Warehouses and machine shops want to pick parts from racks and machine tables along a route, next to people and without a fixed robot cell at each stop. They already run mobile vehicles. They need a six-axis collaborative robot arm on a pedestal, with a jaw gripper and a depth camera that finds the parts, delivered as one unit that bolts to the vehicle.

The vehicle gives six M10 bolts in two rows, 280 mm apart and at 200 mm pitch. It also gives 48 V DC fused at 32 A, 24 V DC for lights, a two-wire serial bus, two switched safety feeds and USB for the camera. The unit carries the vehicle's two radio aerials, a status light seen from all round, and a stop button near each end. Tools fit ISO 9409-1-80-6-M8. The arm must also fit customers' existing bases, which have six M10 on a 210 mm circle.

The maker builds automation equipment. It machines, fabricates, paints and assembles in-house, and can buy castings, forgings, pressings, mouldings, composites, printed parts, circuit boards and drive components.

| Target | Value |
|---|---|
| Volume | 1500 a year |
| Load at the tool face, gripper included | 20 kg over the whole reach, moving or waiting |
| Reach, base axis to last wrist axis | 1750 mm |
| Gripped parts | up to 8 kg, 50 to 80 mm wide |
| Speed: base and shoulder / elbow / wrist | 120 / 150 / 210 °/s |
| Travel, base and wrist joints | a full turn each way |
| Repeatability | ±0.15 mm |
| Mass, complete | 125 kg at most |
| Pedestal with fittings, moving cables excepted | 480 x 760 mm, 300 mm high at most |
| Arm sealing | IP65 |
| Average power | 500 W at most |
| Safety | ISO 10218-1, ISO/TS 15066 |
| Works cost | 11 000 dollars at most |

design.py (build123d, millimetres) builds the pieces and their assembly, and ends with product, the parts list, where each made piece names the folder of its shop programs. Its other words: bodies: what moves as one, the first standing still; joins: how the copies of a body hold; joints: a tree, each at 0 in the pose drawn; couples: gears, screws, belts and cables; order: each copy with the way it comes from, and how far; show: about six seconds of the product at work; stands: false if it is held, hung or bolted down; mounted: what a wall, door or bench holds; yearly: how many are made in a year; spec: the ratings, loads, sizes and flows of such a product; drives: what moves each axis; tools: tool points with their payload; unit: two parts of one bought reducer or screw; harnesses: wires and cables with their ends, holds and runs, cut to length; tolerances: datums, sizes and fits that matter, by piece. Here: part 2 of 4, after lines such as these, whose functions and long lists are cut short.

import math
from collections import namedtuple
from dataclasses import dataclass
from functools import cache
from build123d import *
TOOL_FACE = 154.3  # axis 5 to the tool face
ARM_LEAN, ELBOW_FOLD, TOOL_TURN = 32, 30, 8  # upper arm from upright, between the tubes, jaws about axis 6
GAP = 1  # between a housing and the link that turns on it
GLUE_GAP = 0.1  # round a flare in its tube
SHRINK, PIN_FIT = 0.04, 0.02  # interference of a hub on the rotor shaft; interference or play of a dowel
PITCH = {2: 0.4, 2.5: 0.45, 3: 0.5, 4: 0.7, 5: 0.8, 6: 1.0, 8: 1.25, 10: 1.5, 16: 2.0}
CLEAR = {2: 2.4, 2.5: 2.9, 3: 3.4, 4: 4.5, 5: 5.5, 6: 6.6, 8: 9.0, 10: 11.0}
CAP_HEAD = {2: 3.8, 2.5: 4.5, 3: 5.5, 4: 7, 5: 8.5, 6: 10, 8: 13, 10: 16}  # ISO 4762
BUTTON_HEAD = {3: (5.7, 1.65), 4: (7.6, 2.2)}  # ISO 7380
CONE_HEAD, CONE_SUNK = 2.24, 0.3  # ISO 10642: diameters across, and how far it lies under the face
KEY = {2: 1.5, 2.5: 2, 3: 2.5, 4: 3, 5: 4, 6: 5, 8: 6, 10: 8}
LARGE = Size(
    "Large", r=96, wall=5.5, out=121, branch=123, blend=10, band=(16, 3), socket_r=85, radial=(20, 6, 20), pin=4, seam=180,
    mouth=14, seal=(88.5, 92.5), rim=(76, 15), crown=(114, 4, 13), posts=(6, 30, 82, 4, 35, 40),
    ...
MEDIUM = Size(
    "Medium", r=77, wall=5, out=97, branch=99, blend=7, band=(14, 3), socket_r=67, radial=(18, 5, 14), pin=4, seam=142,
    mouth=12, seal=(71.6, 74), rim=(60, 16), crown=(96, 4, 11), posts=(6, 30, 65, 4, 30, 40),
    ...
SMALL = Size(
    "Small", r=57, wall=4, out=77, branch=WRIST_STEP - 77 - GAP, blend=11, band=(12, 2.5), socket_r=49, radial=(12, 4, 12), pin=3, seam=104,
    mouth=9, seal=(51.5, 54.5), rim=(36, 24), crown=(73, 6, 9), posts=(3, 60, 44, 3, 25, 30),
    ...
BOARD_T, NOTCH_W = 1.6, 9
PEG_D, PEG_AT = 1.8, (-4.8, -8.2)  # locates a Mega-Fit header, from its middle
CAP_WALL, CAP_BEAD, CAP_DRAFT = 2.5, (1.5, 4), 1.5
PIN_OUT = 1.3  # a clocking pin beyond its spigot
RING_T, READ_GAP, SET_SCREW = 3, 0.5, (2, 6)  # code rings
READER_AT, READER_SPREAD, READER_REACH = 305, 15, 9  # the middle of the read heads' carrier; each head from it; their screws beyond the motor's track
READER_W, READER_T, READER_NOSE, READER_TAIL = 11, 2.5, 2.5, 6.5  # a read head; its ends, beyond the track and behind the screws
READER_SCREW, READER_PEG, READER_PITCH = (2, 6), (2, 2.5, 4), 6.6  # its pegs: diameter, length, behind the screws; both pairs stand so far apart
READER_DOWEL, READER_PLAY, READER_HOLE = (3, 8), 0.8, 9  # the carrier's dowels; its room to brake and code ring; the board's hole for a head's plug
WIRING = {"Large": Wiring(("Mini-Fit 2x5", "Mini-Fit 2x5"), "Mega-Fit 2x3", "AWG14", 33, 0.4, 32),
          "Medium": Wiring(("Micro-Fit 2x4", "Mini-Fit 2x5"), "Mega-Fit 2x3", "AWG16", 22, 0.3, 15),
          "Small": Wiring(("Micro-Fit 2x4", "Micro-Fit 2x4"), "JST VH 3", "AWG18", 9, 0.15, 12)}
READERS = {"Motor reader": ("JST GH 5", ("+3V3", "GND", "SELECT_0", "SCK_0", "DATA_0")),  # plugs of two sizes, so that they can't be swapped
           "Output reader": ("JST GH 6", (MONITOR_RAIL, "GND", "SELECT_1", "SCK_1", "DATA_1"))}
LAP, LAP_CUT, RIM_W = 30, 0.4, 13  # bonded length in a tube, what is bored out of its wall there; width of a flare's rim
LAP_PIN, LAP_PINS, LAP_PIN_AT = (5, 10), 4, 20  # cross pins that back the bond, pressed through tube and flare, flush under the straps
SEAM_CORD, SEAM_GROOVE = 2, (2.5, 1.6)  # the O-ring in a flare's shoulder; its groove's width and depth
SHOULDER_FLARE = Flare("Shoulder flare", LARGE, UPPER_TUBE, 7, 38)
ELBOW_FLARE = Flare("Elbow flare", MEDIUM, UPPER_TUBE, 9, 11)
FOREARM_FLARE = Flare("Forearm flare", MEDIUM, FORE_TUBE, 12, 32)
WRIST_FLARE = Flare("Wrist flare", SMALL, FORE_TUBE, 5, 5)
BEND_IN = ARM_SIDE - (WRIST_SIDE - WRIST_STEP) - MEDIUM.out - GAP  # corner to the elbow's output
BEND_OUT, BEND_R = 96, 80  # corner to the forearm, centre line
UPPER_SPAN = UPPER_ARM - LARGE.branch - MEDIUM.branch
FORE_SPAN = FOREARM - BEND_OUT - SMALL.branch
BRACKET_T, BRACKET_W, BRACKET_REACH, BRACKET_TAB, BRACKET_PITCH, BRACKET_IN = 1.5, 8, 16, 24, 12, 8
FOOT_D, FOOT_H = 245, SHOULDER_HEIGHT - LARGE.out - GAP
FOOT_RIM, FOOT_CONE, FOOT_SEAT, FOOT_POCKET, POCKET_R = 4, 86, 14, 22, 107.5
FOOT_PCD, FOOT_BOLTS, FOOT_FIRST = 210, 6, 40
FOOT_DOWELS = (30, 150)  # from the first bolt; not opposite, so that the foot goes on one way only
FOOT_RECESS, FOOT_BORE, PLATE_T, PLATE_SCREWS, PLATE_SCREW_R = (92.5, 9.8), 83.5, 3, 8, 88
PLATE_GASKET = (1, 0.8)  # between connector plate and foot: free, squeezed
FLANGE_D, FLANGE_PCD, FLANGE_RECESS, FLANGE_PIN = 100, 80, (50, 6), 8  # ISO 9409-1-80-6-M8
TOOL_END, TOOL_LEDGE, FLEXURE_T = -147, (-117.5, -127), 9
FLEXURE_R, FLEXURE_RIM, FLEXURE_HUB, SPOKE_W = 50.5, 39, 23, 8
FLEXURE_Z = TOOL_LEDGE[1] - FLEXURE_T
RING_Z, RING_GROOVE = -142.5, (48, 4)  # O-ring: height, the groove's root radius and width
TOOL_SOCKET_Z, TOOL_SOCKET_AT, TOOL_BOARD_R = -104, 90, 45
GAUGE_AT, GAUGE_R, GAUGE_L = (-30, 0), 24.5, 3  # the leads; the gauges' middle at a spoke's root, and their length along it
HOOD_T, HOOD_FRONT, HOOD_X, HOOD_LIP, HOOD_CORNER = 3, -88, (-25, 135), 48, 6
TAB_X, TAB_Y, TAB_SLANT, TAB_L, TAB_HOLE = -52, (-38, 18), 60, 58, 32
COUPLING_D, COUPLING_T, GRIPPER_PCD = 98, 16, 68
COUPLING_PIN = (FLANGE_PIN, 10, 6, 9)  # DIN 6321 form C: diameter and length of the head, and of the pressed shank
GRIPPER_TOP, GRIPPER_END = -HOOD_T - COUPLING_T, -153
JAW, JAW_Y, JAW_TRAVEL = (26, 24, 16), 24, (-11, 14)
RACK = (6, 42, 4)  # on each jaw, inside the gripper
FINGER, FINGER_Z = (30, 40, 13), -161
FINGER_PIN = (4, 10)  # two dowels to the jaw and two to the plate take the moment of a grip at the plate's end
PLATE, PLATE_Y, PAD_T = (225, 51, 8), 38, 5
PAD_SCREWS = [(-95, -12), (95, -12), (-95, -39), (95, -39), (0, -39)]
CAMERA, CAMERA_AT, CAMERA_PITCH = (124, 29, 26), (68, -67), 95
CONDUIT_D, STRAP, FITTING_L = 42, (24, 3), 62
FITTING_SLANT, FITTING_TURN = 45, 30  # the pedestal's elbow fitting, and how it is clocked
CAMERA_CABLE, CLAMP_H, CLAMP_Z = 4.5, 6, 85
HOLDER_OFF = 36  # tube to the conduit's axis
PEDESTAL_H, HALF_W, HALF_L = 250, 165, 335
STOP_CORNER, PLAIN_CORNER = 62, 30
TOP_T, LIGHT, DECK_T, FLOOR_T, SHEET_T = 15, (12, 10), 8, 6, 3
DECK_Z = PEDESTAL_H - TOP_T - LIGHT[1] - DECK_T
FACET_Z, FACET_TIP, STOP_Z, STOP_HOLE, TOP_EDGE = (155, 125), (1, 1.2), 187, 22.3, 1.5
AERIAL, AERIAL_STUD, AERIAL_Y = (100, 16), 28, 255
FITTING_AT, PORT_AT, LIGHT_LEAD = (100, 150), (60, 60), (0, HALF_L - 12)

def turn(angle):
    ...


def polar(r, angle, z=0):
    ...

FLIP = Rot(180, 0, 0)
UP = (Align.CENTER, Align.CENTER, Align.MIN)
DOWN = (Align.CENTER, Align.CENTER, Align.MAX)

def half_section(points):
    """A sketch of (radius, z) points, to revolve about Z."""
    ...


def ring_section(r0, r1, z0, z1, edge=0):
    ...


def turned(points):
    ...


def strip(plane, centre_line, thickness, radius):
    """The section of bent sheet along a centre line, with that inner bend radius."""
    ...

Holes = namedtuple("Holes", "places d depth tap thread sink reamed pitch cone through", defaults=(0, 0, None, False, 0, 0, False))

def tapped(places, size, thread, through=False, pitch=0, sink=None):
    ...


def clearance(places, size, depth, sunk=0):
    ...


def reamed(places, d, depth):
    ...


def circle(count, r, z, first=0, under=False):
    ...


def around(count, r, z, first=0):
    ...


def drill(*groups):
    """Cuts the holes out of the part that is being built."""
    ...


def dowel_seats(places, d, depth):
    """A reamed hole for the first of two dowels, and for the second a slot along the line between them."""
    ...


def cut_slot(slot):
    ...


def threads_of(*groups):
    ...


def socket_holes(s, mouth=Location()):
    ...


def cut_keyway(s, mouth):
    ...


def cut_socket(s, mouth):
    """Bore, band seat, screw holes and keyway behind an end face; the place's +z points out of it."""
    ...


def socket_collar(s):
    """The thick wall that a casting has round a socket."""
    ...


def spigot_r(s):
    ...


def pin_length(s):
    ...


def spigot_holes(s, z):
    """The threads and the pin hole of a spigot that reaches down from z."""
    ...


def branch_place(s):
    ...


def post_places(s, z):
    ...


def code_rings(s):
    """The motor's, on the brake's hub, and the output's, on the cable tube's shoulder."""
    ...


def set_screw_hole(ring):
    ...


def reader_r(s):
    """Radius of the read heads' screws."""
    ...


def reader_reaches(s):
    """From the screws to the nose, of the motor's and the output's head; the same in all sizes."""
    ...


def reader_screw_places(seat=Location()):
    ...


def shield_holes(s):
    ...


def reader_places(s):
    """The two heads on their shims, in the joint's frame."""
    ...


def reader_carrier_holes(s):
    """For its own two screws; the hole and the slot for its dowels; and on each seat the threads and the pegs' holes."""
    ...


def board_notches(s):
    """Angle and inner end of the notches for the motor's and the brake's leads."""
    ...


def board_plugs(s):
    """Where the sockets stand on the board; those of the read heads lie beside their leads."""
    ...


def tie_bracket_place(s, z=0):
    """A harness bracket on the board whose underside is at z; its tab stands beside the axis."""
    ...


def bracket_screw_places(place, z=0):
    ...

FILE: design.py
def make_drive_board(s):
    with BuildPart() as board:
        with BuildSketch():
            Circle(s.board_r)
            Circle(s.tube_bore / 2 + 1, mode=Mode.SUBTRACT)
            with Locations(*[tuple(p.position)[:2] for p in bracket_screw_places(tie_bracket_place(s))]):
                Circle(1.6, mode=Mode.SUBTRACT)
            with Locations(*post_places(s, 0)):
                Circle(s.posts[3] / 2 + (0.15 if s.posts[3] == 4 else 0.1), mode=Mode.SUBTRACT)
            for angle, r in board_notches(s):
                SlotCenterPoint(polar(r + 30, angle)[:2], polar(r, angle)[:2], NOTCH_W, mode=Mode.SUBTRACT)
            with Locations(turn(READER_AT - READER_SPREAD) * Pos(reader_r(s) + READER_PEG[2], 0)):  # for the lead of the motor's read head
                Circle(READER_HOLE / 2, mode=Mode.SUBTRACT)
            with Locations(turn(READER_AT + READER_SPREAD) * Pos(reader_r(s) + READER_TAIL + 1, 0)):  # the output's stands free in a window
                RectangleRounded(reader_reaches(s)[1] + READER_TAIL + 2, READER_W + 2, 1.5, align=(Align.MAX, Align.CENTER), mode=Mode.SUBTRACT)
            if WIRING[s.name].plug.startswith("Mega-Fit"):
                with Locations(Pos(board_plugs(s)["motor"]) * Pos(PEG_AT)):
                    Circle(PEG_D / 2, mode=Mode.SUBTRACT)
        extrude(amount=BOARD_T)
    return board.part


# ================================================================ tubes and bend
def flare_height(f):
    return f.collar + f.cone + 2


def lap_r(tube):
    """A tube's bore where it is bored for its flare."""
    return tube[0] / 2 - tube[1] + LAP_CUT


def lap_pin_places(r, z):
    return around(LAP_PINS, r, z, 180 / LAP_PINS)


def flare_section(f):
    """Its shoulder lies on z = 0, the spigot below and the tube above."""
    s, outside, top = f.size, f.tube[0], flare_height(f)
    rim, plug, back = s.socket_r - RIM_W, lap_r(f.tube) - GLUE_GAP, 0.5 - s.depth
    bore = plug - 4
    inside = [(bore, top), (rim, top - (rim - bore) * 2.5)] if rim > bore else [(bore, 6), (rim, 6 - (bore - rim))]
    return [(rim, back, 0.5), (spigot_r(s), back, 1), (spigot_r(s), 0), (s.r - 1, 0, 0.5), (s.r - 1, f.collar), (outside / 2, f.collar + f.cone), (outside / 2, top),
            (plug, top), (plug, top + LAP, 1), (bore, top + LAP, 0.5), *inside]


def bracket_place(f):
    """On the spigot's end; +z points out of the tube, +x to its axis."""
    return Pos(BRACKET_IN - f.size.socket_r, 0, 0.5 - f.size.depth) * FLIP


def flare_holes(f):
    screw_holes, pin_hole = spigot_holes(f.size, 0)
    lap_holes = reamed(lap_pin_places(lap_r(f.tube) - GLUE_GAP, flare_height(f) + LAP_PIN_AT), LAP_PIN[0] - PIN_FIT, 5.5)  # made with the tube's
    return tapped(screw_holes.places, screw_holes.tap, RIM_W + 0.5, through=True), pin_hole, tapped(bracket_screw_places(bracket_place(f)), 3, 5.5), lap_holes


def seam_groove(s):
    """Inner and outer radius of the groove in a flare's shoulder; it lies outside the socket's keyway."""
    return s.seam / 2, s.seam / 2 + SEAM_GROOVE[0]


def make_flare(f):
    with BuildPart() as flare:
        revolve(half_section(flare_section(f)), Axis.Z)
        revolve(half_section(ring_section(*seam_groove(f.size), -1, SEAM_GROOVE[1])), Axis.Z, mode=Mode.SUBTRACT)
        drill(*flare_holes(f))
    return flare.part


def make_seam_ring(s):
    with BuildPart() as ring:
        Torus((s.seam + SEAM_CORD) / 2, SEAM_CORD / 2)
    return ring.part


def tube_length(span, first, second):
    return span - flare_height(first) - flare_height(second)


UPPER_TUBE_L = tube_length(UPPER_SPAN, SHOULDER_FLARE, ELBOW_FLARE)
FORE_TUBE_L = tube_length(FORE_SPAN, FOREARM_FLARE, WRIST_FLARE)


def tube_section(tube, length):
    """Both ends are faced to butt on the flares' shoulders, and bored for the bond."""
    r, bore, seat, deep = tube[0] / 2, tube[0] / 2 - tube[1], lap_r(tube), LAP + 2
    return [(seat, 0, 0.5), (r, 0), (r, length), (seat, length, 0.5), (seat, length - deep), (bore, length - deep), (bore, deep), (seat, deep)]


def tube_holes(tube, length):
    """Each is drilled and reamed through tube and flare in one pass, once the bond has cured."""
    return reamed([p for z in (LAP_PIN_AT, length - LAP_PIN_AT) for p in lap_pin_places(tube[0] / 2, z)], LAP_PIN[0] - PIN_FIT, LAP_PIN[1])


def make_tube(tube, length):
    with BuildPart() as part:
        revolve(half_section(tube_section(tube, length)), Axis.Z)
        drill(tube_holes(tube, length))
    return part.part


def make_bracket():
    t = BRACKET_T
    with BuildPart() as bracket:
        with BuildSketch():
            RectangleRounded(BRACKET_W, BRACKET_PITCH + BRACKET_W, 2)
        extrude(amount=t)
        extrude(strip(Plane.XZ, [(3, t / 2), (BRACKET_REACH, t / 2), (BRACKET_REACH, -BRACKET_TAB)], t, t), amount=BRACKET_W / 2, both=True)
        with GridLocations(0, BRACKET_PITCH, 1, 2):
            Cylinder(CLEAR[3] / 2, 10, mode=Mode.SUBTRACT)
    return bracket.part


BEND_MOUTHS = (Pos(0, 0, BEND_IN), Pos(BEND_OUT, 0, 0) * Rot(0, 90, 0))


def bend_body(r, more=0):
    """A quarter turn with straight ends; the origin is where the two axes cross."""
    with BuildPart() as body:
        with BuildSketch(Plane.XY.offset(BEND_R)):
            Circle(r)
        revolve(axis=Axis((BEND_R, 0, BEND_R), (0, -1, 0)), revolution_arc=90)
        with Locations((0, 0, BEND_R)):
            Cylinder(r, BEND_IN + more - BEND_R, align=UP)
        with Locations(Pos(BEND_R, 0, 0) * Rot(0, 90, 180)):
            Cylinder(r, BEND_OUT + more - BEND_R, align=UP)
    return body.part


def bend_room():
    collar = socket_collar(MEDIUM)
    with BuildPart() as room:
        add(bend_body(MEDIUM.r - 1 - MEDIUM.wall, 15))
        for mouth in BEND_MOUTHS:
            with Locations(mouth):
                add(collar, mode=Mode.SUBTRACT)
    return room.part


def make_bend():
    with BuildPart() as bend:
        add(bend_body(MEDIUM.r - 1))
        add(bend_room(), mode=Mode.SUBTRACT)
        for mouth in BEND_MOUTHS:
            cut_socket(MEDIUM, mouth)
    return bend.part


# ================================================================ foot
def socket_section(s, z):
    """The end of a turned piece that is a socket, from the bore's floor round to the band's shoulder."""
    return [(s.socket_r, z - s.depth), (s.socket_r, z, 0.5), (s.seat_r, z), (s.seat_r, z - s.band[0]), (s.r, z - s.band[0], 0.4)]


def foot_section():
    recess, deep = FOOT_RECESS
    ledge, z = LARGE.socket_r - 3, FOOT_H - LARGE.depth
    return [(FOOT_BORE, deep), (ledge, z - 8), (ledge, z), *socket_section(LARGE, FOOT_H), (LARGE.r, FOOT_CONE), (FOOT_D / 2, FOOT_RIM), (FOOT_D / 2, 0, 0.5), (recess, 0, 0.5), (recess, deep)]


def foot_bolt_places(z, under=False):
    return circle(FOOT_BOLTS, FOOT_PCD / 2, z, FOOT_FIRST, under)


def foot_dowel_places(z, under=False):
    return [circle(1, FOOT_PCD / 2, z, FOOT_FIRST + angle, under)[0] for angle in FOOT_DOWELS]


def foot_holes():
    return (socket_holes(LARGE, Pos(0, 0, FOOT_H)), clearance(foot_bolt_places(0, under=True), 10, FOOT_SEAT),
            reamed(foot_dowel_places(0, under=True), 8.1, 11), tapped(circle(PLATE_SCREWS, PLATE_SCREW_R, FOOT_RECESS[1], FOOT_FIRST + 15, under=True), 4, 9))


def make_foot():
    with BuildPart() as foot:
        revolve(half_section(foot_section()), Axis.Z)
        with BuildSketch(Plane.XY.offset(FOOT_SEAT)), PolarLocations(POCKET_R + 15, FOOT_BOLTS, FOOT_FIRST):  # open pockets for the bolts' heads
            SlotCenterToCenter(30, FOOT_POCKET)
        extrude(amount=FOOT_CONE - FOOT_SEAT, mode=Mode.SUBTRACT)
        cut_keyway(LARGE, Pos(0, 0, FOOT_H))
        drill(*foot_holes())
    return foot.part


def make_connector_plate():
    with BuildPart() as plate:
        with BuildSketch():
            Circle(FOOT_RECESS[0] - 0.4)
            Circle(10.15, mode=Mode.SUBTRACT)
            with PolarLocations(PLATE_SCREW_R, PLATE_SCREWS, FOOT_FIRST + 15):
                Circle(CLEAR[4] / 2, mode=Mode.SUBTRACT)
        extrude(amount=PLATE_T)
    return plate.part


def make_connector_gasket():
    """Glued to the connector plate, it is squeezed against the foot's ledge."""
    with BuildPart() as gasket:
        with BuildSketch():
            Circle(FOOT_RECESS[0] - 0.4)
            Circle(FOOT_BORE, mode=Mode.SUBTRACT)
            with PolarLocations(PLATE_SCREW_R, PLATE_SCREWS, FOOT_FIRST + 15):
                Circle(CLEAR[4] / 2, mode=Mode.SUBTRACT)
        extrude(amount=PLATE_GASKET[0])
    return gasket.part


# ================================================================ tool end, in the last joint's frame
def tool_housing_section():
    s, (ledge, under) = SMALL, TOOL_LEDGE
    bore, inner = s.socket_r - 3, FLEXURE_RIM - 1
    return [(inner, under), (inner, ledge), (bore, ledge), (bore, s.face_z - s.depth), *socket_section(s, s.face_z), (s.r, TOOL_END, 1.5), (FLEXURE_R, TOOL_END, 0.8), (FLEXURE_R, under)]


def flexure_screw_places(z):
    return circle(8, (FLEXURE_R + FLEXURE_RIM) / 2, z, 22.5, under=True)


def rim_dowel_places(z, under=False):
    return circle(2, (FLEXURE_R + FLEXURE_RIM) / 2, z, 0, under)


def tool_board_screws(z):
    return circle(4, TOOL_BOARD_R - 3.5, z, 45)


def tool_socket_place(r):
    return around(1, r, TOOL_SOCKET_Z, TOOL_SOCKET_AT)[0]


def tool_housing_holes():
    return (socket_holes(SMALL, Pos(0, 0, SMALL.face_z)), tapped(flexure_screw_places(TOOL_LEDGE[1]), 4, 6.7), reamed(rim_dowel_places(TOOL_LEDGE[1], under=True), 4 + PIN_FIT, 6),
            tapped(tool_board_screws(TOOL_LEDGE[0]), 3, 5.5), tapped([tool_socket_place(SMALL.r)], 10, 12, through=True, pitch=0.75, sink=(15, 1.5)))


def make_tool_housing():
    with BuildPart() as housing:
        revolve(half_section(tool_housing_section()), Axis.Z)
        cut_keyway(SMALL, Pos(0, 0, SMALL.face_z))
        drill(*tool_housing_holes())
    return housing.part


def flexure_section():
    return [(0, FLEXURE_Z), (FLEXURE_R - 0.03, FLEXURE_Z, 0.4), (FLEXURE_R - 0.03, TOOL_LEDGE[1], 0.6), (0, TOOL_LEDGE[1])]


def flexure_windows():
    """Radius of the curved windows' centre line, their width, and the angle from a spoke to their ends' centres."""
    r, wide = (FLEXURE_RIM + FLEXURE_HUB) / 2, FLEXURE_RIM - FLEXURE_HUB
    return r, wide, round(math.degrees(math.asin((wide + SPOKE_W) / 2 / r)))


def hub_screw_places(z):
    return circle(6, 16, z, 30)


def hub_dowel_places(z, under=False):
    """With the screws' friction they hold three times the joint's peak torque."""
    return circle(2, 18, z, 60, under)


def flexure_holes():
    return (clearance(flexure_screw_places(FLEXURE_Z), 4, FLEXURE_T, 4.5), clearance(hub_screw_places(TOOL_LEDGE[1]), 5, FLEXURE_T, 5),
            reamed(rim_dowel_places(TOOL_LEDGE[1]), 4 - PIN_FIT, 5.5), *dowel_seats(hub_dowel_places(FLEXURE_Z, under=True), 5, FLEXURE_T + 1))


def make_flexure():
    """Four spokes between rim and hub bend under the tool's load."""
    (r, wide, start), (*holes, slot) = flexure_windows(), flexure_holes()
    with BuildPart() as flexure:
        revolve(half_section(flexure_section()), Axis.Z)
        with BuildSketch(Plane.XY.offset(FLEXURE_Z)):
            for k in range(4):
                SlotArc(Edge.make_circle(r, start_angle=90 * k + start, end_angle=90 * k + 90 - start), wide)
        extrude(amount=FLEXURE_T, mode=Mode.SUBTRACT)
        drill(*holes)
        cut_slot(slot)
    return flexure.part


def make_gauges():
    """A flexible circuit with two bridges at each spoke's root: one on its face for the axial force and the tilting moments,
    one on its flanks for the side forces (5.6 microstrain at 100 N) and the torque (54 at 10 N m)."""
    (r, wide, start), thick = flexure_windows(), 0.5
    with BuildPart() as gauges:
        with BuildSketch(Plane.XY.offset(TOOL_LEDGE[1])):
            Circle(FLEXURE_HUB + 1.5)
            Rectangle(70, SPOKE_W + 2)
            Rectangle(SPOKE_W + 2, 70)
            Circle(FLEXURE_HUB - 2, mode=Mode.SUBTRACT)
        extrude(amount=thick)
        with BuildSketch(Plane.XY.offset(TOOL_LEDGE[1])):
            for first in (start, -start):
                with PolarLocations(r, 4, first):
                    Circle(wide / 2)
                    Circle(wide / 2 - thick, mode=Mode.SUBTRACT)
            with BuildSketch(mode=Mode.INTERSECT), PolarLocations(GAUGE_R, 4):
                Rectangle(GAUGE_L, wide)
        extrude(amount=2 - FLEXURE_T)
    return gauges.part


def tool_flange_section():
    r, face, (recess, deep), back = FLANGE_D / 2, -TOOL_FACE, FLANGE_RECESS, FLEXURE_Z - 1
    root, low, high = RING_GROOVE[0], RING_Z - RING_GROOVE[1] / 2, RING_Z + RING_GROOVE[1] / 2
    groove = [(r, low), (root, low), (root, high), (r, high)]
    return [(0, face + deep), (recess / 2 + 0.005, face + deep), (recess / 2 + 0.005, face, 0.5), (r, face, 0.6), *groove, (r, back, 0.6), (FLEXURE_HUB, back), (FLEXURE_HUB, FLEXURE_Z), (0, FLEXURE_Z)]


def tool_screw_places(z):
    return circle(6, FLANGE_PCD / 2, z, 0, under=True)


def tool_pin_place(z):
    return circle(1, FLANGE_PCD / 2, z, 90, under=True)


def tool_flange_holes():
    return (Holes(tool_screw_places(-TOOL_FACE), 6.8, 13.5, 8, 11.5), reamed(tool_pin_place(-TOOL_FACE), FLANGE_PIN, 9),
            tapped(hub_screw_places(FLEXURE_Z), 5, 7.5), reamed(hub_dowel_places(FLEXURE_Z), 5 - PIN_FIT, 5.5))


def make_tool_flange():
    with BuildPart() as flange:
        revolve(half_section(tool_flange_section()), Axis.Z)
        drill(*tool_flange_holes())
    return flange.part


def make_tool_ring():
    with BuildPart() as ring:
        Torus(49.5, 1.5)
    return ring.part


def make_tool_board():
    with BuildPart() as board:
        with BuildSketch():
            Circle(TOOL_BOARD_R)
            with Locations(*tool_board_screws(0)):
                Circle(1.6, mode=Mode.SUBTRACT)
            with Locations(GAUGE_AT):
                Circle(4.5, mode=Mode.SUBTRACT)
        extrude(amount=BOARD_T)
    return board.part


# ================================================================ hood, gripper and camera, from the tool face
HOOD_OUTLINE = [(TAB_X, TAB_Y[0] - 4), (HOOD_X[0], HOOD_FRONT + 2 * HOOD_T), (HOOD_X[1], HOOD_FRONT + 2 * HOOD_T), (HOOD_X[1], -45), (35, 52), (-25, 52), (TAB_X, TAB_Y[1] + 4)]
TAB_PLACE = Pos(TAB_X, sum(TAB_Y) / 2, -2 * HOOD_T) * Rot(0, -TAB_SLANT, 0) * Pos(-TAB_HOLE, 0, 2 * HOOD_T)  # the fitting's seat
FITTING_THREAD = 32


def camera_screw_places(z):
    return [Pos(CAMERA_AT[0] + k * CAMERA_PITCH / 2, CAMERA_AT[1], z) for k in (-1, 1)]


def hood_holes():
    """Places and diameters."""
    groups = ((tool_screw_places(0), CLEAR[8]), (tool_pin_place(0), FLANGE_PIN + 0.3), (camera_screw_places(0), CLEAR[4]), ([Location()], FLANGE_RECESS[0] + 0.4))
    return [((p.position.X, p.position.Y), d) for places, d in groups for p in places]


def make_hood():
    t, mid = HOOD_T, 1.5 * HOOD_T
    knee = (TAB_X - mid * math.tan(math.radians(TAB_SLANT / 2)), -t / 2)
    tip = (TAB_PLACE * Pos(TAB_HOLE - TAB_L, 0, -t / 2)).position
    lip = [(HOOD_FRONT + 3 * t, -t / 2), (HOOD_FRONT + t / 2, -t / 2), (HOOD_FRONT + t / 2, -HOOD_LIP)]
    with BuildPart() as hood:
        with BuildSketch():
            Polygon(*HOOD_OUTLINE, align=None)
            for place, d in hood_holes():
                with Locations(place):
                    Circle(d / 2, mode=Mode.SUBTRACT)
        extrude(amount=-t)
        extrude(strip(Plane.YZ.offset(HOOD_X[0]), lip, t, t), amount=HOOD_X[1] - HOOD_X[0], dir=(1, 0, 0))
        extrude(strip(Plane.XZ.offset(-TAB_Y[0]), [(TAB_X + 1, -t / 2), knee, (tip.X, tip.Z)], t, t), amount=TAB_Y[1] - TAB_Y[0], dir=(0, 1, 0))
        fillet([e for e in hood.edges() if math.isclose(e.length, t, abs_tol=0.01) and e.center().Z < t - HOOD_LIP], HOOD_CORNER)  # corners that could meet a person
        with Locations(TAB_PLACE):
            Cylinder(FITTING_THREAD / 2 + 0.25, 2 * t + 1, mode=Mode.SUBTRACT)
    return hood.part


def coupling_section():
    r, pilot = COUPLING_D / 2, FLANGE_RECESS[0] / 2 - 0.02
    return [(18, GRIPPER_TOP, 0.5), (r, GRIPPER_TOP, 1), (r, -HOOD_T, 0.5), (pilot, -HOOD_T), (pilot, 4, 0.6), (18, 4, 0.5)]


def gripper_screw_places(z):
    return [Pos(polar(GRIPPER_PCD / 2, a, z)) * FLIP for a in (30, 150, 210, 330)]


def coupling_holes():
    return clearance(tool_screw_places(GRIPPER_TOP), 8, COUPLING_T, 8.5), reamed(tool_pin_place(GRIPPER_TOP), COUPLING_PIN[2] - PIN_FIT, COUPLING_T + 1), tapped(gripper_screw_places(GRIPPER_TOP), 5, 9)


def make_coupling():
    with BuildPart() as coupling:
        revolve(half_section(coupling_section()), Axis.Z)
        drill(*coupling_holes())
    return coupling.part


def make_gripper():
    top, end = GRIPPER_TOP, GRIPPER_END
    with BuildPart() as body:
        with BuildSketch(Plane.XZ):
            with BuildLine():
                Polyline((41, -52), (41, top), (17.9, top), (17.9, top + 3), (0, top + 3), (0, end), (34, end))
                RadiusArc((34, end), (40, end + 6), -6)
                Line((40, end + 6), (40, -130))
                Spline((40, -130), (36, -116), (30, -95), (32, -72), (41, -52), tangents=((0, 1), (0.4, 1)))
            make_face()
        revolve(axis=Axis.Z)
        with Locations(*gripper_screw_places(top - 12)):  # flutes, through which the screws are reached
            Cylinder(7.5, 140, align=UP, mode=Mode.SUBTRACT)
        drill(clearance(gripper_screw_places(top - 12), 5, 12))
        with Locations((0, 0, end)):  # the jaws' guide
            Box(JAW[0] + 0.1, 90, JAW[2] / 2 + 0.05, align=UP, mode=Mode.SUBTRACT)
            with Locations((0, 0, 3.95)):
                Box(JAW[0] + 6.1, 90, 4.1, align=UP, mode=Mode.SUBTRACT)
            with Locations((0, 0, JAW[2] / 2)):  # room for the racks
                Box(2 * RACK[0] + 2, 70, RACK[2] + 1, align=UP, mode=Mode.SUBTRACT)
    return body.part


def finger_screw_places(z):
    return [Pos(x, JAW_Y - 2, z) * FLIP for x in (-7, 7)]


def jaw_threads():
    return tapped(finger_screw_places(FINGER_Z), 4, 8)


def jaw_pin_places(z):
    return [Pos(x, JAW_Y + 7, z) for x in (-8, 8)]


def make_jaw():
    """The teeth of its rack and the pinion between the two racks are left out."""
    with BuildPart() as jaw:
        with Locations((0, JAW_Y, FINGER_Z)):
            Box(*JAW, align=UP)
        with Locations((0, JAW_Y, GRIPPER_END + 4)):
            Box(JAW[0] + 6, JAW[1], 4, align=UP)
        with Locations((0.25, JAW_Y - 4, FINGER_Z + JAW[2])):
            Box(RACK[0], 8, RACK[2], align=(Align.MIN, Align.MAX, Align.MIN))
            with Locations((0, 0, 0.5)):
                Box(*RACK, align=(Align.MIN, Align.MAX, Align.MIN))
        drill(jaw_threads(), reamed([p * FLIP for p in jaw_pin_places(FINGER_Z)], FINGER_PIN[0] + PIN_FIT, FINGER_PIN[1] / 2 + 1))
    return jaw.part


FINGER_Y = JAW_Y - JAW[1] / 2
PLATE_PLACE = Pos(0, PLATE_Y + PLATE[2], FINGER_Z - FINGER[2]) * Rot(90, 0, 0)  # the plate's outer face; +z points to the work


def plate_screw_places(z):
    return [Pos(x, PLATE_Y + PLATE[2] / 2, z) for x in (-5, 5)]


def plate_pin_places(z):
    return [Pos(x, PLATE_Y + PLATE[2] / 2, z) for x in (-11.5, 11.5)]


def finger_holes():
    """For the screws to the jaw and to the plate, and for the dowels to each."""
    under, pin, deep = FINGER_Z - FINGER[2], FINGER_PIN[0] - PIN_FIT, FINGER_PIN[1] / 2 + 0.5
    return (clearance(finger_screw_places(under), 4, FINGER[2], 4), clearance(plate_screw_places(FINGER_Z), 4, FINGER[2], 5),
            reamed(jaw_pin_places(FINGER_Z), pin, deep), reamed([p * FLIP for p in plate_pin_places(under)], pin, deep))


def make_finger():
    with BuildPart() as finger:
        with Locations((0, FINGER_Y + FINGER[1] / 2, FINGER_Z)):
            Box(*FINGER, align=DOWN)
        fillet(finger.edges().filter_by(Axis.Z), 3)
        drill(*finger_holes())
    return finger.part


def plate_holes():
    threads, pins = ([PLATE_PLACE.inverse() * p for p in places(FINGER_Z - FINGER[2])] for places in (plate_screw_places, plate_pin_places))
    return (tapped([Pos(x, y, PLATE[2]) for x, y in PAD_SCREWS], 3, PLATE[2], through=True), tapped(threads, 4, 10),
            *dowel_seats(pins, FINGER_PIN[0], FINGER_PIN[1] / 2 + 1))

def make_jaw_plate():
    *holes, slot = plate_holes()
    with BuildPart() as plate:
        with BuildSketch():
            RectangleRounded(*PLATE[:2], 4, align=(Align.CENTER, Align.MAX))
        extrude(amount=PLATE[2])
        drill(*holes)
        cut_slot(slot)
    return plate.part


def make_pad():
    with BuildPart() as pad:
        with BuildSketch(Plane.XY), Locations((0, -PLATE[1] / 2)):
            RectangleRounded(PLATE[0] - 2, PLATE[1] - 2, 5)
        extrude(amount=PAD_T, taper=3)
        with Locations(*[(x, y, PAD_T) for x, y in PAD_SCREWS]):
            CounterBoreHole(CLEAR[3] / 2, 3.5, 2.5)
    return pad.part


def camera_threads():
    return tapped(camera_screw_places(-HOOD_T), 4, 6)


def make_camera():
    long, wide, high = CAMERA
    with BuildPart() as camera:
        with BuildSketch(Plane.XY.offset(-HOOD_T)), Locations(CAMERA_AT):
            RectangleRounded(long, wide, 6)
        extrude(amount=-high)
        with Locations(*[(CAMERA_AT[0] + x, CAMERA_AT[1], -HOOD_T - high) for x in (-47, -20, 10, 47)]):  # lenses and projector
            Cylinder(6, 2, mode=Mode.SUBTRACT)
        drill(camera_threads())
    return camera.part


# ================================================================ conduit fittings and holders, bought
def fitting_nose(slant):
    """Where a fitting's sleeve begins; +z runs along the conduit."""
    return Pos(0, 0, 12 + slant * 0.3) * Rot(0, -slant, 0)


def make_fitting_nipple(slant):
    with BuildPart() as nipple:
        Cylinder(FITTING_THREAD / 2, 12, align=DOWN)
        with BuildSketch():
            RegularPolygon(20.5, 6, major_radius=False)
        extrude(amount=7)
        Cylinder(18, 12 + slant * 0.3, align=UP)
        if slant:
            with Locations(fitting_nose(slant)):
                Sphere(18)
                split(bisect_by=Plane(fitting_nose(slant)), keep=Keep.BOTTOM)
                Cylinder(13, 24, mode=Mode.SUBTRACT)
        Cylinder(13, 100, mode=Mode.SUBTRACT)
    return nipple.part


def make_fitting_sleeve():
    r, end = CONDUIT_D / 2 + 0.5, FITTING_L
    return turned([(13, 0), (r + 3, 0, 1), (r + 3, 22), (r + 1.5, 22), (r + 1.5, end - 14), (r + 4, end - 14), (r + 4, end, 1), (r, end), (r, 14), (13, 14)])


def make_strap(tube):
    """A band round a tube, with the saddle that carries a conduit ring on +x."""
    r, (wide, thick) = tube[0] / 2, STRAP
    with BuildPart() as strap:
        with Locations((r + 2, 0, 0)):
            Box(14, 40, wide + 8)
        fillet(strap.edges().filter_by(Axis.X), 4)
        Cylinder(r + thick, wide)
        with Locations(*[Pos(r + 4, y, 0) for y in (-15, 15)]):  # the pins that tension it
            Cylinder(2.5, wide + 22)
        Cylinder(r, wide + 30, mode=Mode.SUBTRACT)
        with Locations(Pos(r + 9, 0, 0) * Rot(0, 90, 0)):
            Hole(5, 7)
    return strap.part


def make_conduit_ring():
    """The conduit runs along z; the stud points to -x."""
    r = CONDUIT_D / 2 + 0.3
    with BuildPart() as ring:
        revolve(half_section(ring_section(r, r + 4.5, -10, 10, 1)), Axis.Z)
        with Locations(Pos(9 - HOLDER_OFF, 0, 0) * Rot(0, 90, 0)):
            Cylinder(8, 4.5, align=UP)
            Cylinder(5, 6.5, align=DOWN)
    return ring.part


def make_cable_clamp():
    """Takes the pull off the camera's cable, which runs along x."""
    with BuildPart() as clamp:
        Box(20, 20, 1.5, align=UP)
        Box(8, 9, 2 * CLAMP_H - 2, align=UP)
        with Locations(Pos(0, 0, CLAMP_H) * Rot(0, 90, 0)):
            Cylinder(CAMERA_CABLE / 2, 10, mode=Mode.SUBTRACT)
    return clamp.part


# ================================================================ pedestal
def plan(inset=0, stop_corner=STOP_CORNER):
    """The pedestal's outline, with the large corners on the side of the stop buttons."""
    w, l, less = HALF_W - inset, HALF_L - inset, inset * (2 - math.sqrt(2))
    a, b = stop_corner - less, PLAIN_CORNER - less
    left = [(a - w, l), (-w, l - a), (-w, a - l), (a - w, -l)] if stop_corner else [(-w, l), (-w, -l)]
    return [(w - b, -l), (w, b - l), (w, l - b), (w - b, l), *left]


def plan_sketch(z, inset=0, stop_corner=STOP_CORNER):
    with BuildSketch(Plane.XY.offset(z)) as outline:
        Polygon(*plan(inset, stop_corner), align=None)
        fillet(outline.vertices(), 6)
    return outline.sketch


# The top plate is screwed down from above, under the foot and the aerials.
DECK_SCREWS = [*[polar(FOOT_PCD / 2, FOOT_FIRST + 15 + 360 * k / FOOT_BOLTS)[:2] for k in range(FOOT_BOLTS)], *[(x, k * AERIAL_Y) for x in (-32, 32) for k in (-1, 1)]]
FLOOR_BOLT_IN, FLOOR_PITCH = 25, 200  # three bolts inside each long wall: from its outer face, and apart
FLOOR_BOLTS = [(side * (HALF_W - FLOOR_BOLT_IN), k * FLOOR_PITCH) for side in (-1, 1) for k in (-1, 0, 1)]
DECK_WINDOW, DECK_WINDOW_Y, DECK_HOLE, FLOOR_WINDOW = (200, 80, 25), 170, 150, (220, 550, 25)
PORT_HOLE, CABLE_HOLE, AERIAL_HOLE = 16.2, 60, 30
HATCH, HATCH_AT, HATCH_LAP = (260, 140, 15), (-85, 115), 16  # gives a hand its way to the floor's bolts, the plugs and the stop buttons' contacts


def make_floor():
    """A frame, flush with the walls. The vehicle's own six M10 go through it inside them, where a ratchet reaches through the hatch."""
    with BuildPart() as floor:
        extrude(plan_sketch(0, stop_corner=0), amount=FLOOR_T)
        with BuildSketch():
            RectangleRounded(*FLOOR_WINDOW)
            with Locations(*FLOOR_BOLTS):
                Circle(CLEAR[10] / 2)
        extrude(amount=FLOOR_T, mode=Mode.SUBTRACT)
    return floor.part


def deck_outline():
    with BuildSketch() as outline:
        add(plan_sketch(0))
        Circle(DECK_HOLE / 2, mode=Mode.SUBTRACT)
        with GridLocations(0, 2 * DECK_WINDOW_Y, 1, 2):
            RectangleRounded(*DECK_WINDOW, mode=Mode.SUBTRACT)
        with GridLocations(0, 2 * AERIAL_Y, 1, 2):
            Circle(AERIAL_HOLE / 2, mode=Mode.SUBTRACT)
        with Locations(LIGHT_LEAD):
            Circle(4, mode=Mode.SUBTRACT)
    return outline.sketch


def deck_holes():
    return tapped([Pos(x, y, DECK_T) for x, y in DECK_SCREWS], 8, DECK_T, through=True), reamed(foot_dowel_places(DECK_T), 8.1, DECK_T + 1)


def make_deck():
    with BuildPart() as deck:
        extrude(deck_outline(), amount=DECK_T)
        drill(*deck_holes())
    return deck.part


def corner_notch():
    """What a wall loses at a stop button's corner: distance from that corner, z."""
    return [(0, FACET_Z[1]), (SHEET_T, FACET_Z[1]), (STOP_CORNER, FACET_Z[0]), (STOP_CORNER, DECK_Z), (0, DECK_Z)]


def shell_line():
    inner = plan(SHEET_T / 2, 0)
    return [(-HALF_W, inner[-1][1]), *inner[:4], (-HALF_W, inner[4][1])]


FITTING_SEAT = Pos(HALF_W, *FITTING_AT) * Rot(0, 90, 0) * turn(FITTING_TURN)
CLAMP_SEAT = Pos(HALF_W - SHEET_T, FITTING_AT[0], CLAMP_Z) * Rot(0, -90, 0)
PORT_SEAT = Pos(PORT_AT[0], HALF_L, PORT_AT[1]) * Rot(-90, 0, 0)
HATCH_SEAT = Pos(HALF_W, *HATCH_AT) * turn(90) * Rot(90, 0, 0)
HATCH_SCREWS = [(i * (HATCH[0] + HATCH_LAP) / 2, k * (HATCH[1] + HATCH_LAP) / 2) for i in (-1, 0, 1) for k in (-1, 1)]


def hatch_threads():
    return tapped([HATCH_SEAT * Pos(x, y) for x, y in HATCH_SCREWS], 4, SHEET_T, through=True)


def make_hatch():
    with BuildPart() as hatch:
        with BuildSketch():
            RectangleRounded(HATCH[0] + 2 * HATCH_LAP, HATCH[1] + 2 * HATCH_LAP, HATCH_LAP / 2)
            with Locations(*HATCH_SCREWS):
                Circle(CLEAR[4] / 2, mode=Mode.SUBTRACT)
        extrude(amount=SHEET_T)
    return hatch.part


def make_shell():
    with BuildPart() as shell:
        extrude(strip(Plane.XY.offset(FLOOR_T), shell_line(), SHEET_T, SHEET_T), amount=DECK_Z - FLOOR_T, dir=(0, 0, 1))
        with BuildSketch(Plane.XZ):
            Polygon(*[(u - HALF_W, z) for u, z in corner_notch()], align=None)
        extrude(amount=HALF_L + 1, both=True, mode=Mode.SUBTRACT)
        for seat, d in ((FITTING_SEAT, FITTING_THREAD + 0.5), (PORT_SEAT, PORT_HOLE)):
            with Locations(seat):
                Cylinder(d / 2, 10, mode=Mode.SUBTRACT)
        with BuildSketch(Plane(HATCH_SEAT)):
            RectangleRounded(*HATCH)
        extrude(amount=-SHEET_T, mode=Mode.SUBTRACT)
        drill(hatch_threads())
    return shell.part


def side_outline():
    half = [(HALF_L - u, z) for u, z in [(SHEET_T, FLOOR_T), *corner_notch()[1:4]]]
    return half + [(-y, z) for y, z in reversed(half)]


def make_side():
    with BuildPart() as side:
        with BuildSketch():
            Polygon(*side_outline(), align=None)
        extrude(amount=SHEET_T)
    return side.part


PANEL_W = (STOP_CORNER - SHEET_T) * math.sqrt(2)
FACET_SLANT = math.degrees(math.atan2(PANEL_W / 2, FACET_Z[0] - FACET_Z[1]))
FACET_L = math.hypot(PANEL_W / 2, FACET_Z[0] - FACET_Z[1])
FACET_BEND = 2 * SHEET_T * math.tan(math.radians(FACET_SLANT / 2))  # from the bend's corner to its ends


def panel_place(side):
    """The middle of the panel's inner face at the facet's root; +y is up and +z out. side: -1 front, 1 back."""
    mid = (STOP_CORNER + SHEET_T) / 2
    return Pos(mid - HALF_W, side * (HALF_L - mid), FACET_Z[0]) * turn(-90 - 45 * side) * Rot(90, 0, 0)


def facet_half_width():
    """Where the facet leaves its bend."""
    return PANEL_W / 2 * (1 - FACET_BEND / FACET_L)


def make_stop_panel():
    t, top, root = SHEET_T, DECK_Z - FACET_Z[0], facet_half_width()
    facet = Plane(Rot(-FACET_SLANT, 0, 0))
    with BuildPart() as panel:
        with BuildSketch(Plane.XY):
            Polygon((-PANEL_W / 2, FACET_BEND), (PANEL_W / 2, FACET_BEND), (PANEL_W / 2, top), (-PANEL_W / 2, top), align=None)
            with Locations((0, STOP_Z - FACET_Z[0])):
                Circle(STOP_HOLE / 2, mode=Mode.SUBTRACT)
        extrude(amount=t)
        with BuildSketch(Plane.XZ.offset(-FACET_BEND)):
            Rectangle(2 * root, t, align=(Align.CENTER, Align.MIN))
        revolve(axis=Axis((0, FACET_BEND, 2 * t), (-1, 0, 0)), revolution_arc=FACET_SLANT)
        with BuildSketch(facet):
            Polygon((-root, -FACET_BEND), *[(k * FACET_TIP[0], FACET_TIP[1] - FACET_L) for k in (-1, 1)], (root, -FACET_BEND), align=None)
        extrude(amount=t)
    return panel.part


TOP_Z = PEDESTAL_H - TOP_T - LIGHT[1]
AERIAL_PLACES = [Pos(0, y * AERIAL_Y, PEDESTAL_H) for y in (-1, 1)]


def top_plate_holes():
    thick = PEDESTAL_H - TOP_Z
    return (tapped(foot_bolt_places(PEDESTAL_H), 10, thick, through=True), reamed(foot_dowel_places(PEDESTAL_H), 8 - PIN_FIT, thick + 1), tapped(AERIAL_PLACES, 16, thick, through=True),
            clearance([Pos(x, y, PEDESTAL_H) for x, y in DECK_SCREWS], 8, thick, 9))


def make_top_plate():
    with BuildPart() as plate:
        extrude(plan_sketch(TOP_Z, LIGHT[0]), amount=LIGHT[1])
        extrude(plan_sketch(PEDESTAL_H - TOP_T), amount=TOP_T)
        chamfer(plate.edges().group_by(Axis.Z)[-1], TOP_EDGE)
        with Locations((0, 0, PEDESTAL_H)):
            Hole(CABLE_HOLE / 2)
        drill(*top_plate_holes())
    return plate.part


def make_light_band():
    with BuildPart() as band:
        extrude(plan_sketch(TOP_Z), amount=LIGHT[1])
        extrude(plan_sketch(TOP_Z, LIGHT[0] - 0.1), amount=LIGHT[1], mode=Mode.SUBTRACT)
    return band.part


def make_aerial():
    r, high = AERIAL[0] / 2, AERIAL[1]
    with BuildPart() as aerial:
        Cylinder(r, high, align=UP)
        fillet(aerial.edges().group_by(Axis.Z)[-1], 5)
        Cylinder(8, AERIAL_STUD, align=DOWN)
    return aerial.part


def make_stop_body():
    return turned([(0, -13), (11, -13), (11, 0), (25, 0), (25, 6, 2), (14.5, 6), (14.5, 12, 1), (9.1, 12), (9.1, 0), (0, 0)])


def make_stop_head():
    with BuildPart() as head:
        with Locations((0, 0, 18)):
            Cylinder(18, 16, align=UP)
        fillet(head.edges().group_by(Axis.Z)[-1], 5)
        with Locations((0, 0, 5)):
            Cylinder(9.05, 13, align=UP)
    return head.part


def make_stop_contacts():
    with BuildPart() as contacts:
        with Locations((0, 0, -13)):
            Box(29, 29, 6, align=DOWN)
            Box(20, 38, 34, align=DOWN)
    return contacts.part


def make_panel_socket(thread, length, flange, nose, bore):
    """A round socket whose flange seats on z = 0; the plug comes from +z."""
    with BuildPart() as socket:
        with BuildSketch():
            RegularPolygon(flange / 2, 6, major_radius=False)
        extrude(amount=3)
        Cylinder(thread / 2, length, align=DOWN)
        Cylinder(bore / 2 + 1, nose, align=UP)
        with Locations((0, 0, nose)):
            Hole(bore / 2, nose - 1)
    return socket.part


# ================================================================ standard parts
def make_panel_nut(thread, flats):
    with BuildPart() as nut:
        with BuildSketch():
            RegularPolygon(flats / 2, 6, major_radius=False)
            Circle(thread / 2, mode=Mode.SUBTRACT)
        extrude(amount=-5)
    return nut.part


SCREW_NAMES = {"ISO4762": "Socket", "ISO7380": "Button", "ISO10642": "Countersunk"}


def head_section(kind, d):
    """From the shank to the top face."""
    if kind == "ISO10642":
        return [(d / 2, (1 - CONE_HEAD) * d / 2), (CONE_HEAD * d / 2, 0)]
    if kind == "ISO7380":
        wide, high = BUTTON_HEAD[d]
        return [(d / 2, 0), *[(wide * r, high * z) for r, z in ((0.5, 0), (0.5, 0.15), (0.42, 0.55), (0.28, 0.9), (0.22, 1))]]
    return [(d / 2, 0), (CAP_HEAD[d] / 2, 0), (CAP_HEAD[d] / 2, d, d / 12)]


@cache
def make_screw(kind, d, length):
    head = head_section(kind, d)
    with BuildPart() as screw:
        revolve(half_section([(0, -length), (d / 2, -length, d / 10), *head, (0, head[-1][1])]), Axis.Z)
        with BuildSketch(Plane.XY.offset(head[-1][1])):
            RegularPolygon(KEY[d] * (0.5 if kind == "ISO4762" else 0.4), 6, major_radius=False)
        extrude(amount=(head[0][1] - head[-1][1]) * 0.55, mode=Mode.SUBTRACT)
    return screw.part


def make_set_screw(d, length):
    with BuildPart() as screw:
        revolve(half_section([(0, -length), (d / 2, -length, d / 8), (d / 2, 0), (0, 0)]), Axis.Z)
        with BuildSketch():
            RegularPolygon(0.225 * d, 6, major_radius=False)
        extrude(amount=-0.75 * d, mode=Mode.SUBTRACT)
    return screw.part


def make_nut(d):
    """ISO 4032."""
    with BuildPart() as nut:
        with BuildSketch():
            RegularPolygon(CAP_HEAD[d] / 2, 6, major_radius=False)
            Circle(d / 2, mode=Mode.SUBTRACT)
        extrude(amount=0.8 * d)
    return nut.part


@cache
def make_dowel(d, length):
    return turned([(0, 0), (d / 2, 0, d / 10), (d / 2, length, d / 10), (0, length)])


def make_diamond_pin(d, length, shank_d, shank):
    """Its head seats on a shoulder and is relieved to two lands on y, so that it only clocks a piece which a pilot centres."""
    with BuildPart() as pin:
        add(turned([(0, -shank), (shank_d / 2, -shank, shank_d / 10), (shank_d / 2, 0), (d / 2, 0), (d / 2, length, d / 10), (0, length)]))
        with BuildSketch(Plane.XY.offset(HOOD_T / 2)):
            Circle(d)
            Polygon((0.35 * d, 0), (0, 0.75 * d), (-0.35 * d, 0), (0, -0.75 * d), align=None, mode=Mode.SUBTRACT)
        extrude(amount=length, mode=Mode.SUBTRACT)
    return pin.part


def make_standoff(d, length):
    with BuildPart() as standoff:
        with BuildSketch():
            RegularPolygon(CAP_HEAD[d] / 2, 6, major_radius=False)
        extrude(amount=length)
        Cylinder(d / 2, 2 * d, align=DOWN)
        with Locations((0, 0, length)):
            Hole(d / 2, 2.5 * d)
    return standoff.part


# ================================================================ where everything stands
def on_output(s, socket):
    """The frame of a joint's output whose spigot sits in that socket."""
    return socket * Pos(0, 0, s.out + GAP)


def on_branch(s, mouth):
    """The frame of a housing whose branch has its socket there."""
    return mouth * branch_place(s).inverse()


def output_mouth(s, output):
    return output * Pos(0, 0, s.face_z)


FOOT = Pos(0, 0, PEDESTAL_H)
OUT_1 = on_output(LARGE, FOOT * Pos(0, 0, FOOT_H))
AXIS_1 = OUT_1 * turn(-90)
OUT_2 = on_output(LARGE, AXIS_1 * branch_place(LARGE))
AXIS_2 = OUT_2 * turn(180 - ARM_LEAN)
UPPER_START = AXIS_2 * branch_place(LARGE)
UPPER_END = UPPER_START * Pos(0, 0, UPPER_SPAN) * FLIP
AXIS_3 = on_branch(MEDIUM, UPPER_END)
OUT_3 = AXIS_3 * turn(-ELBOW_FOLD)
BEND = output_mouth(MEDIUM, OUT_3) * BEND_MOUTHS[0].inverse()
FORE_START = BEND * BEND_MOUTHS[1]
FORE_END = FORE_START * Pos(0, 0, FORE_SPAN) * Rot(0, 180, 0)
AXIS_4 = on_branch(SMALL, FORE_END)
OUT_4 = AXIS_4 * turn(270 - ARM_LEAN - ELBOW_FOLD)
AXIS_5 = on_branch(SMALL, output_mouth(SMALL, OUT_4))
OUT_5 = AXIS_5 * turn(-90)
AXIS_6 = on_branch(SMALL, output_mouth(SMALL, OUT_5))
OUT_6 = AXIS_6 * turn(TOOL_TURN)
TOOL = OUT_6 * Pos(0, 0, -TOOL_FACE)
WORLD = Location()

Joint = namedtuple("Joint", "name size frame output held driven")  # held: the housing's body; driven: the output's
JOINTS = [Joint("base", LARGE, AXIS_1, OUT_1, "shoulder link", "pedestal"),
          Joint("shoulder", LARGE, AXIS_2, OUT_2, "upper arm", "shoulder link"),
          Joint("elbow", MEDIUM, AXIS_3, OUT_3, "upper arm", "forearm"),
          Joint("wrist 1", SMALL, AXIS_4, OUT_4, "forearm", "wrist link 1"),
          Joint("wrist 2", SMALL, AXIS_5, OUT_5, "wrist link 1", "wrist link 2"),
          Joint("wrist 3", SMALL, AXIS_6, OUT_6, "wrist link 2", "tool")]
LINKS = ["pedestal", "shoulder link", "upper arm", "forearm", "wrist link 1", "wrist link 2", "tool"]

PIECES, PLACES, JOINS, BODIES = {}, {}, [], {link: [] for link in LINKS}
GREY, BLUE, BRIGHT, SLATE = "#9b9da0 paint", "#9cc6ea plastic", "aluminium", "#4d5862 paint"
AL, SHEET_AL, STEEL = "aluminium 6061-T6", "aluminium 5052-H32", "mild steel S235"
CAST_AL = "aluminium A356"  # solution treated and aged to T6 before it is machined


def at(frame, *point):
    return [round(v, 3) for v in (frame * Pos(*point)).position]


def way(frame, *direction):
    return [round(v, 6) for v in (frame * Pos(*(direction or (0, 0, 1)))).position - frame.position]


def made(name, material, finish):
    PIECES[name] = {"folder": name.lower().replace(" ", "_"), "material": material, "finish": finish}
    return name


def bought(name, sold_as, material=None, finish=None, grams=None, threads=None):
    given = {"bought": sold_as, "material": material, "finish": finish, "grams": grams, "threads": threads}
    PIECES[name] = {key: value for key, value in given.items() if value}
    return name


def thread(male, d, pitch, z0, z1):
    return {"male": male, "d": d, "pitch": pitch, "from": [0, 0, z0], "to": [0, 0, z1]}


def put(name, body, *places):
    """Places copies of a piece on a body, and gives their names."""
    first = len(PLACES.setdefault(name, [])) + 1
    PLACES[name] += places
    names = [f"{name}-{first + k}" for k in range(len(places))]
    BODIES.setdefault(body, []).extend(names)
    return names


def join(first, second, how):
    JOINS.append([first[0], second[0], how])


def step(copies, frame=WORLD, sign=1, travel=250):
    """A step of the order: the copies come along the frame's z."""
    return {"put": copies, "from": way(frame, 0, 0, sign), "travel": travel}


def group(name, steps):
    return {"group": name, "steps": steps}


def screws(body, frame, holes, d, length, kind="ISO4762", travel=200):
    """Screws in those holes, and the steps that drive them: one for all that are parallel. All are class 10.9 or better, with medium threadlocker."""
    name = bought(f"{SCREW_NAMES[kind]} screw M{d}x{length}", f"{kind} M{d}x{length}")
    seats = [frame * p * Pos(0, 0, -holes.sink[1] if holes.sink else -CONE_SUNK if holes.cone else 0) for p in holes.places]
    names = put(name, body, *seats)
    if all(math.dist(way(p), way(seats[0])) < 1e-4 for p in seats):
        return [step(names, seats[0], travel=travel)]
    return [step([n], p, travel=40) for n, p in zip(names, seats)]


def seats(places):
    return Holes(places, 0, 0)


def dowel(body, place, d, length, depth, into):
    """A pin pressed that deep into the face at place."""
    pin = put(bought(f"Dowel {d}x{length}", f"ISO2338 {d}x{length}"), body, place * Pos(0, 0, -depth))
    join(pin, into, "press")
    return step(pin, place, travel=40)


def clocking_pin(s, body, mouth, into):
    return dowel(body, mouth * spigot_holes(s, 0)[1].places[0], s.pin, pin_length(s), pin_length(s) - PIN_OUT, into)


def fasten(s, body, mouth):
    """The ring of screws round a socket, and its band."""
    steps = screws(body, mouth, socket_holes(s), *s.radial[1:], "ISO10642")
    band = put(made(f"{s.name} seam band", "rubber EPDM", "black rubber"), body, mouth)
    return steps + [{"put": band, "in_place": "opened"}]


def standoffs(s, body, frame, z, length):
    d = s.posts[3]
    name = bought(f"Standoff M{d}x{length}", f"male-female hexagon standoff M{d} x {length} + {2 * d}, steel", "steel", "zinc steel", round(length * d * d / 59, 1),
                  [thread(True, d, PITCH[d], 0, -2 * d), thread(False, d, PITCH[d], length, length - 2.5 * d)])
    return step(put(name, body, *[frame * p for p in post_places(s, z)]), frame)


def cap_screws(s, body, frame):
    """They seal their holes in the cap; the O-ring's groove is left out."""
    d, length = s.posts[3], 2 * s.posts[3] + 2
    name = bought(f"Sealing screw M{d}x{length}", f"socket screw M{d} x {length} with a captive O-ring under its head and a locking patch", "stainless steel", "bright steel", round(d**3 / 38, 1),
                  [thread(True, d, PITCH[d], 0, -length)])
    return step(put(name, body, *[frame * p for p in post_places(s, s.post_z + CAP_WALL)]), frame, travel=60)


def code_ring(s, k, name, bits, grams, body, frame):
    """A code ring against its shoulder, and the set screw that locks it; both come off again for service."""
    ring, (d, length) = code_rings(s)[k], SET_SCREW
    sold_as = f"absolute magnetic code ring with a set screw, bore {2 * ring.seat:g}, {bits} bit"
    copy = put(bought(f"{s.name} {name} code ring", sold_as, "steel", "black magnetic rim on steel", grams, threads_of(set_screw_hole(ring))), body, frame)
    seat = frame * around(1, ring.seat + length, ring.z + RING_T / 2)[0]
    return [step(copy, frame), step(put(bought(f"Set screw M{d}x{length}", f"ISO4026 M{d}x{length}"), body, seat), seat, travel=20)]


def tie_bracket(s, body, frame):
    """It holds the bus on the joint's axis, so that the board's plug takes none of the twist. Gives the copy and its steps."""
    place = frame * tie_bracket_place(s, s.board_z)
    bracket = put(made("Harness bracket", "steel DC01", "zinc steel"), body, place)
    nuts = put(bought("Nut M3", "ISO4032 M3"), body, *[p * FLIP for p in bracket_screw_places(place)])
    return bracket, [step(bracket, frame, travel=40), *screws(body, WORLD, seats(bracket_screw_places(place, BRACKET_T + BOARD_T)), 3, 8, "ISO7380", 40), step(nuts, frame, travel=40)]


def mount_readers(s, body, frame, shield):
    """The carrier on its dowels, and on it each read head with its shim. Gives the heads and the steps."""
    place, (d, length), heads = frame * turn(READER_AT), READER_DOWEL, []
    steps = [*[dowel(body, frame * p, d, length, length / 2, shield) for p in shield_holes(s)[-1].places],
             step(put(made(f"{s.name} reader carrier", "aluminium 6063-T6", BRIGHT), body, place), frame),
             *screws(body, place, reader_carrier_holes(s)[0], s.posts[3], s.reader[2])]
    for (name, (plug, _)), head, reach in zip(READERS.items(), reader_places(s), reader_reaches(s)):
        sold_as = f"absolute encoder read head {reach + READER_TAIL:g} x {READER_W} x {READER_T}, gap {READ_GAP} +-0.15, 3.3 V 60 mA, SPI, with a lead and a {plug} plug"
        heads += put(bought(name, sold_as, "epoxy on aluminium", "black plastic", 2), body, frame * head)
        steps += [step(put(made("Reader shim", "stainless steel 304", "bright steel"), body, frame * head * Pos(0, 0, -READ_GAP)), frame), step(heads[-1:], frame),
                  *screws(body, frame, seats(reader_screw_places(head * Pos(0, 0, READER_T))), *READER_SCREW)]
    return heads, steps
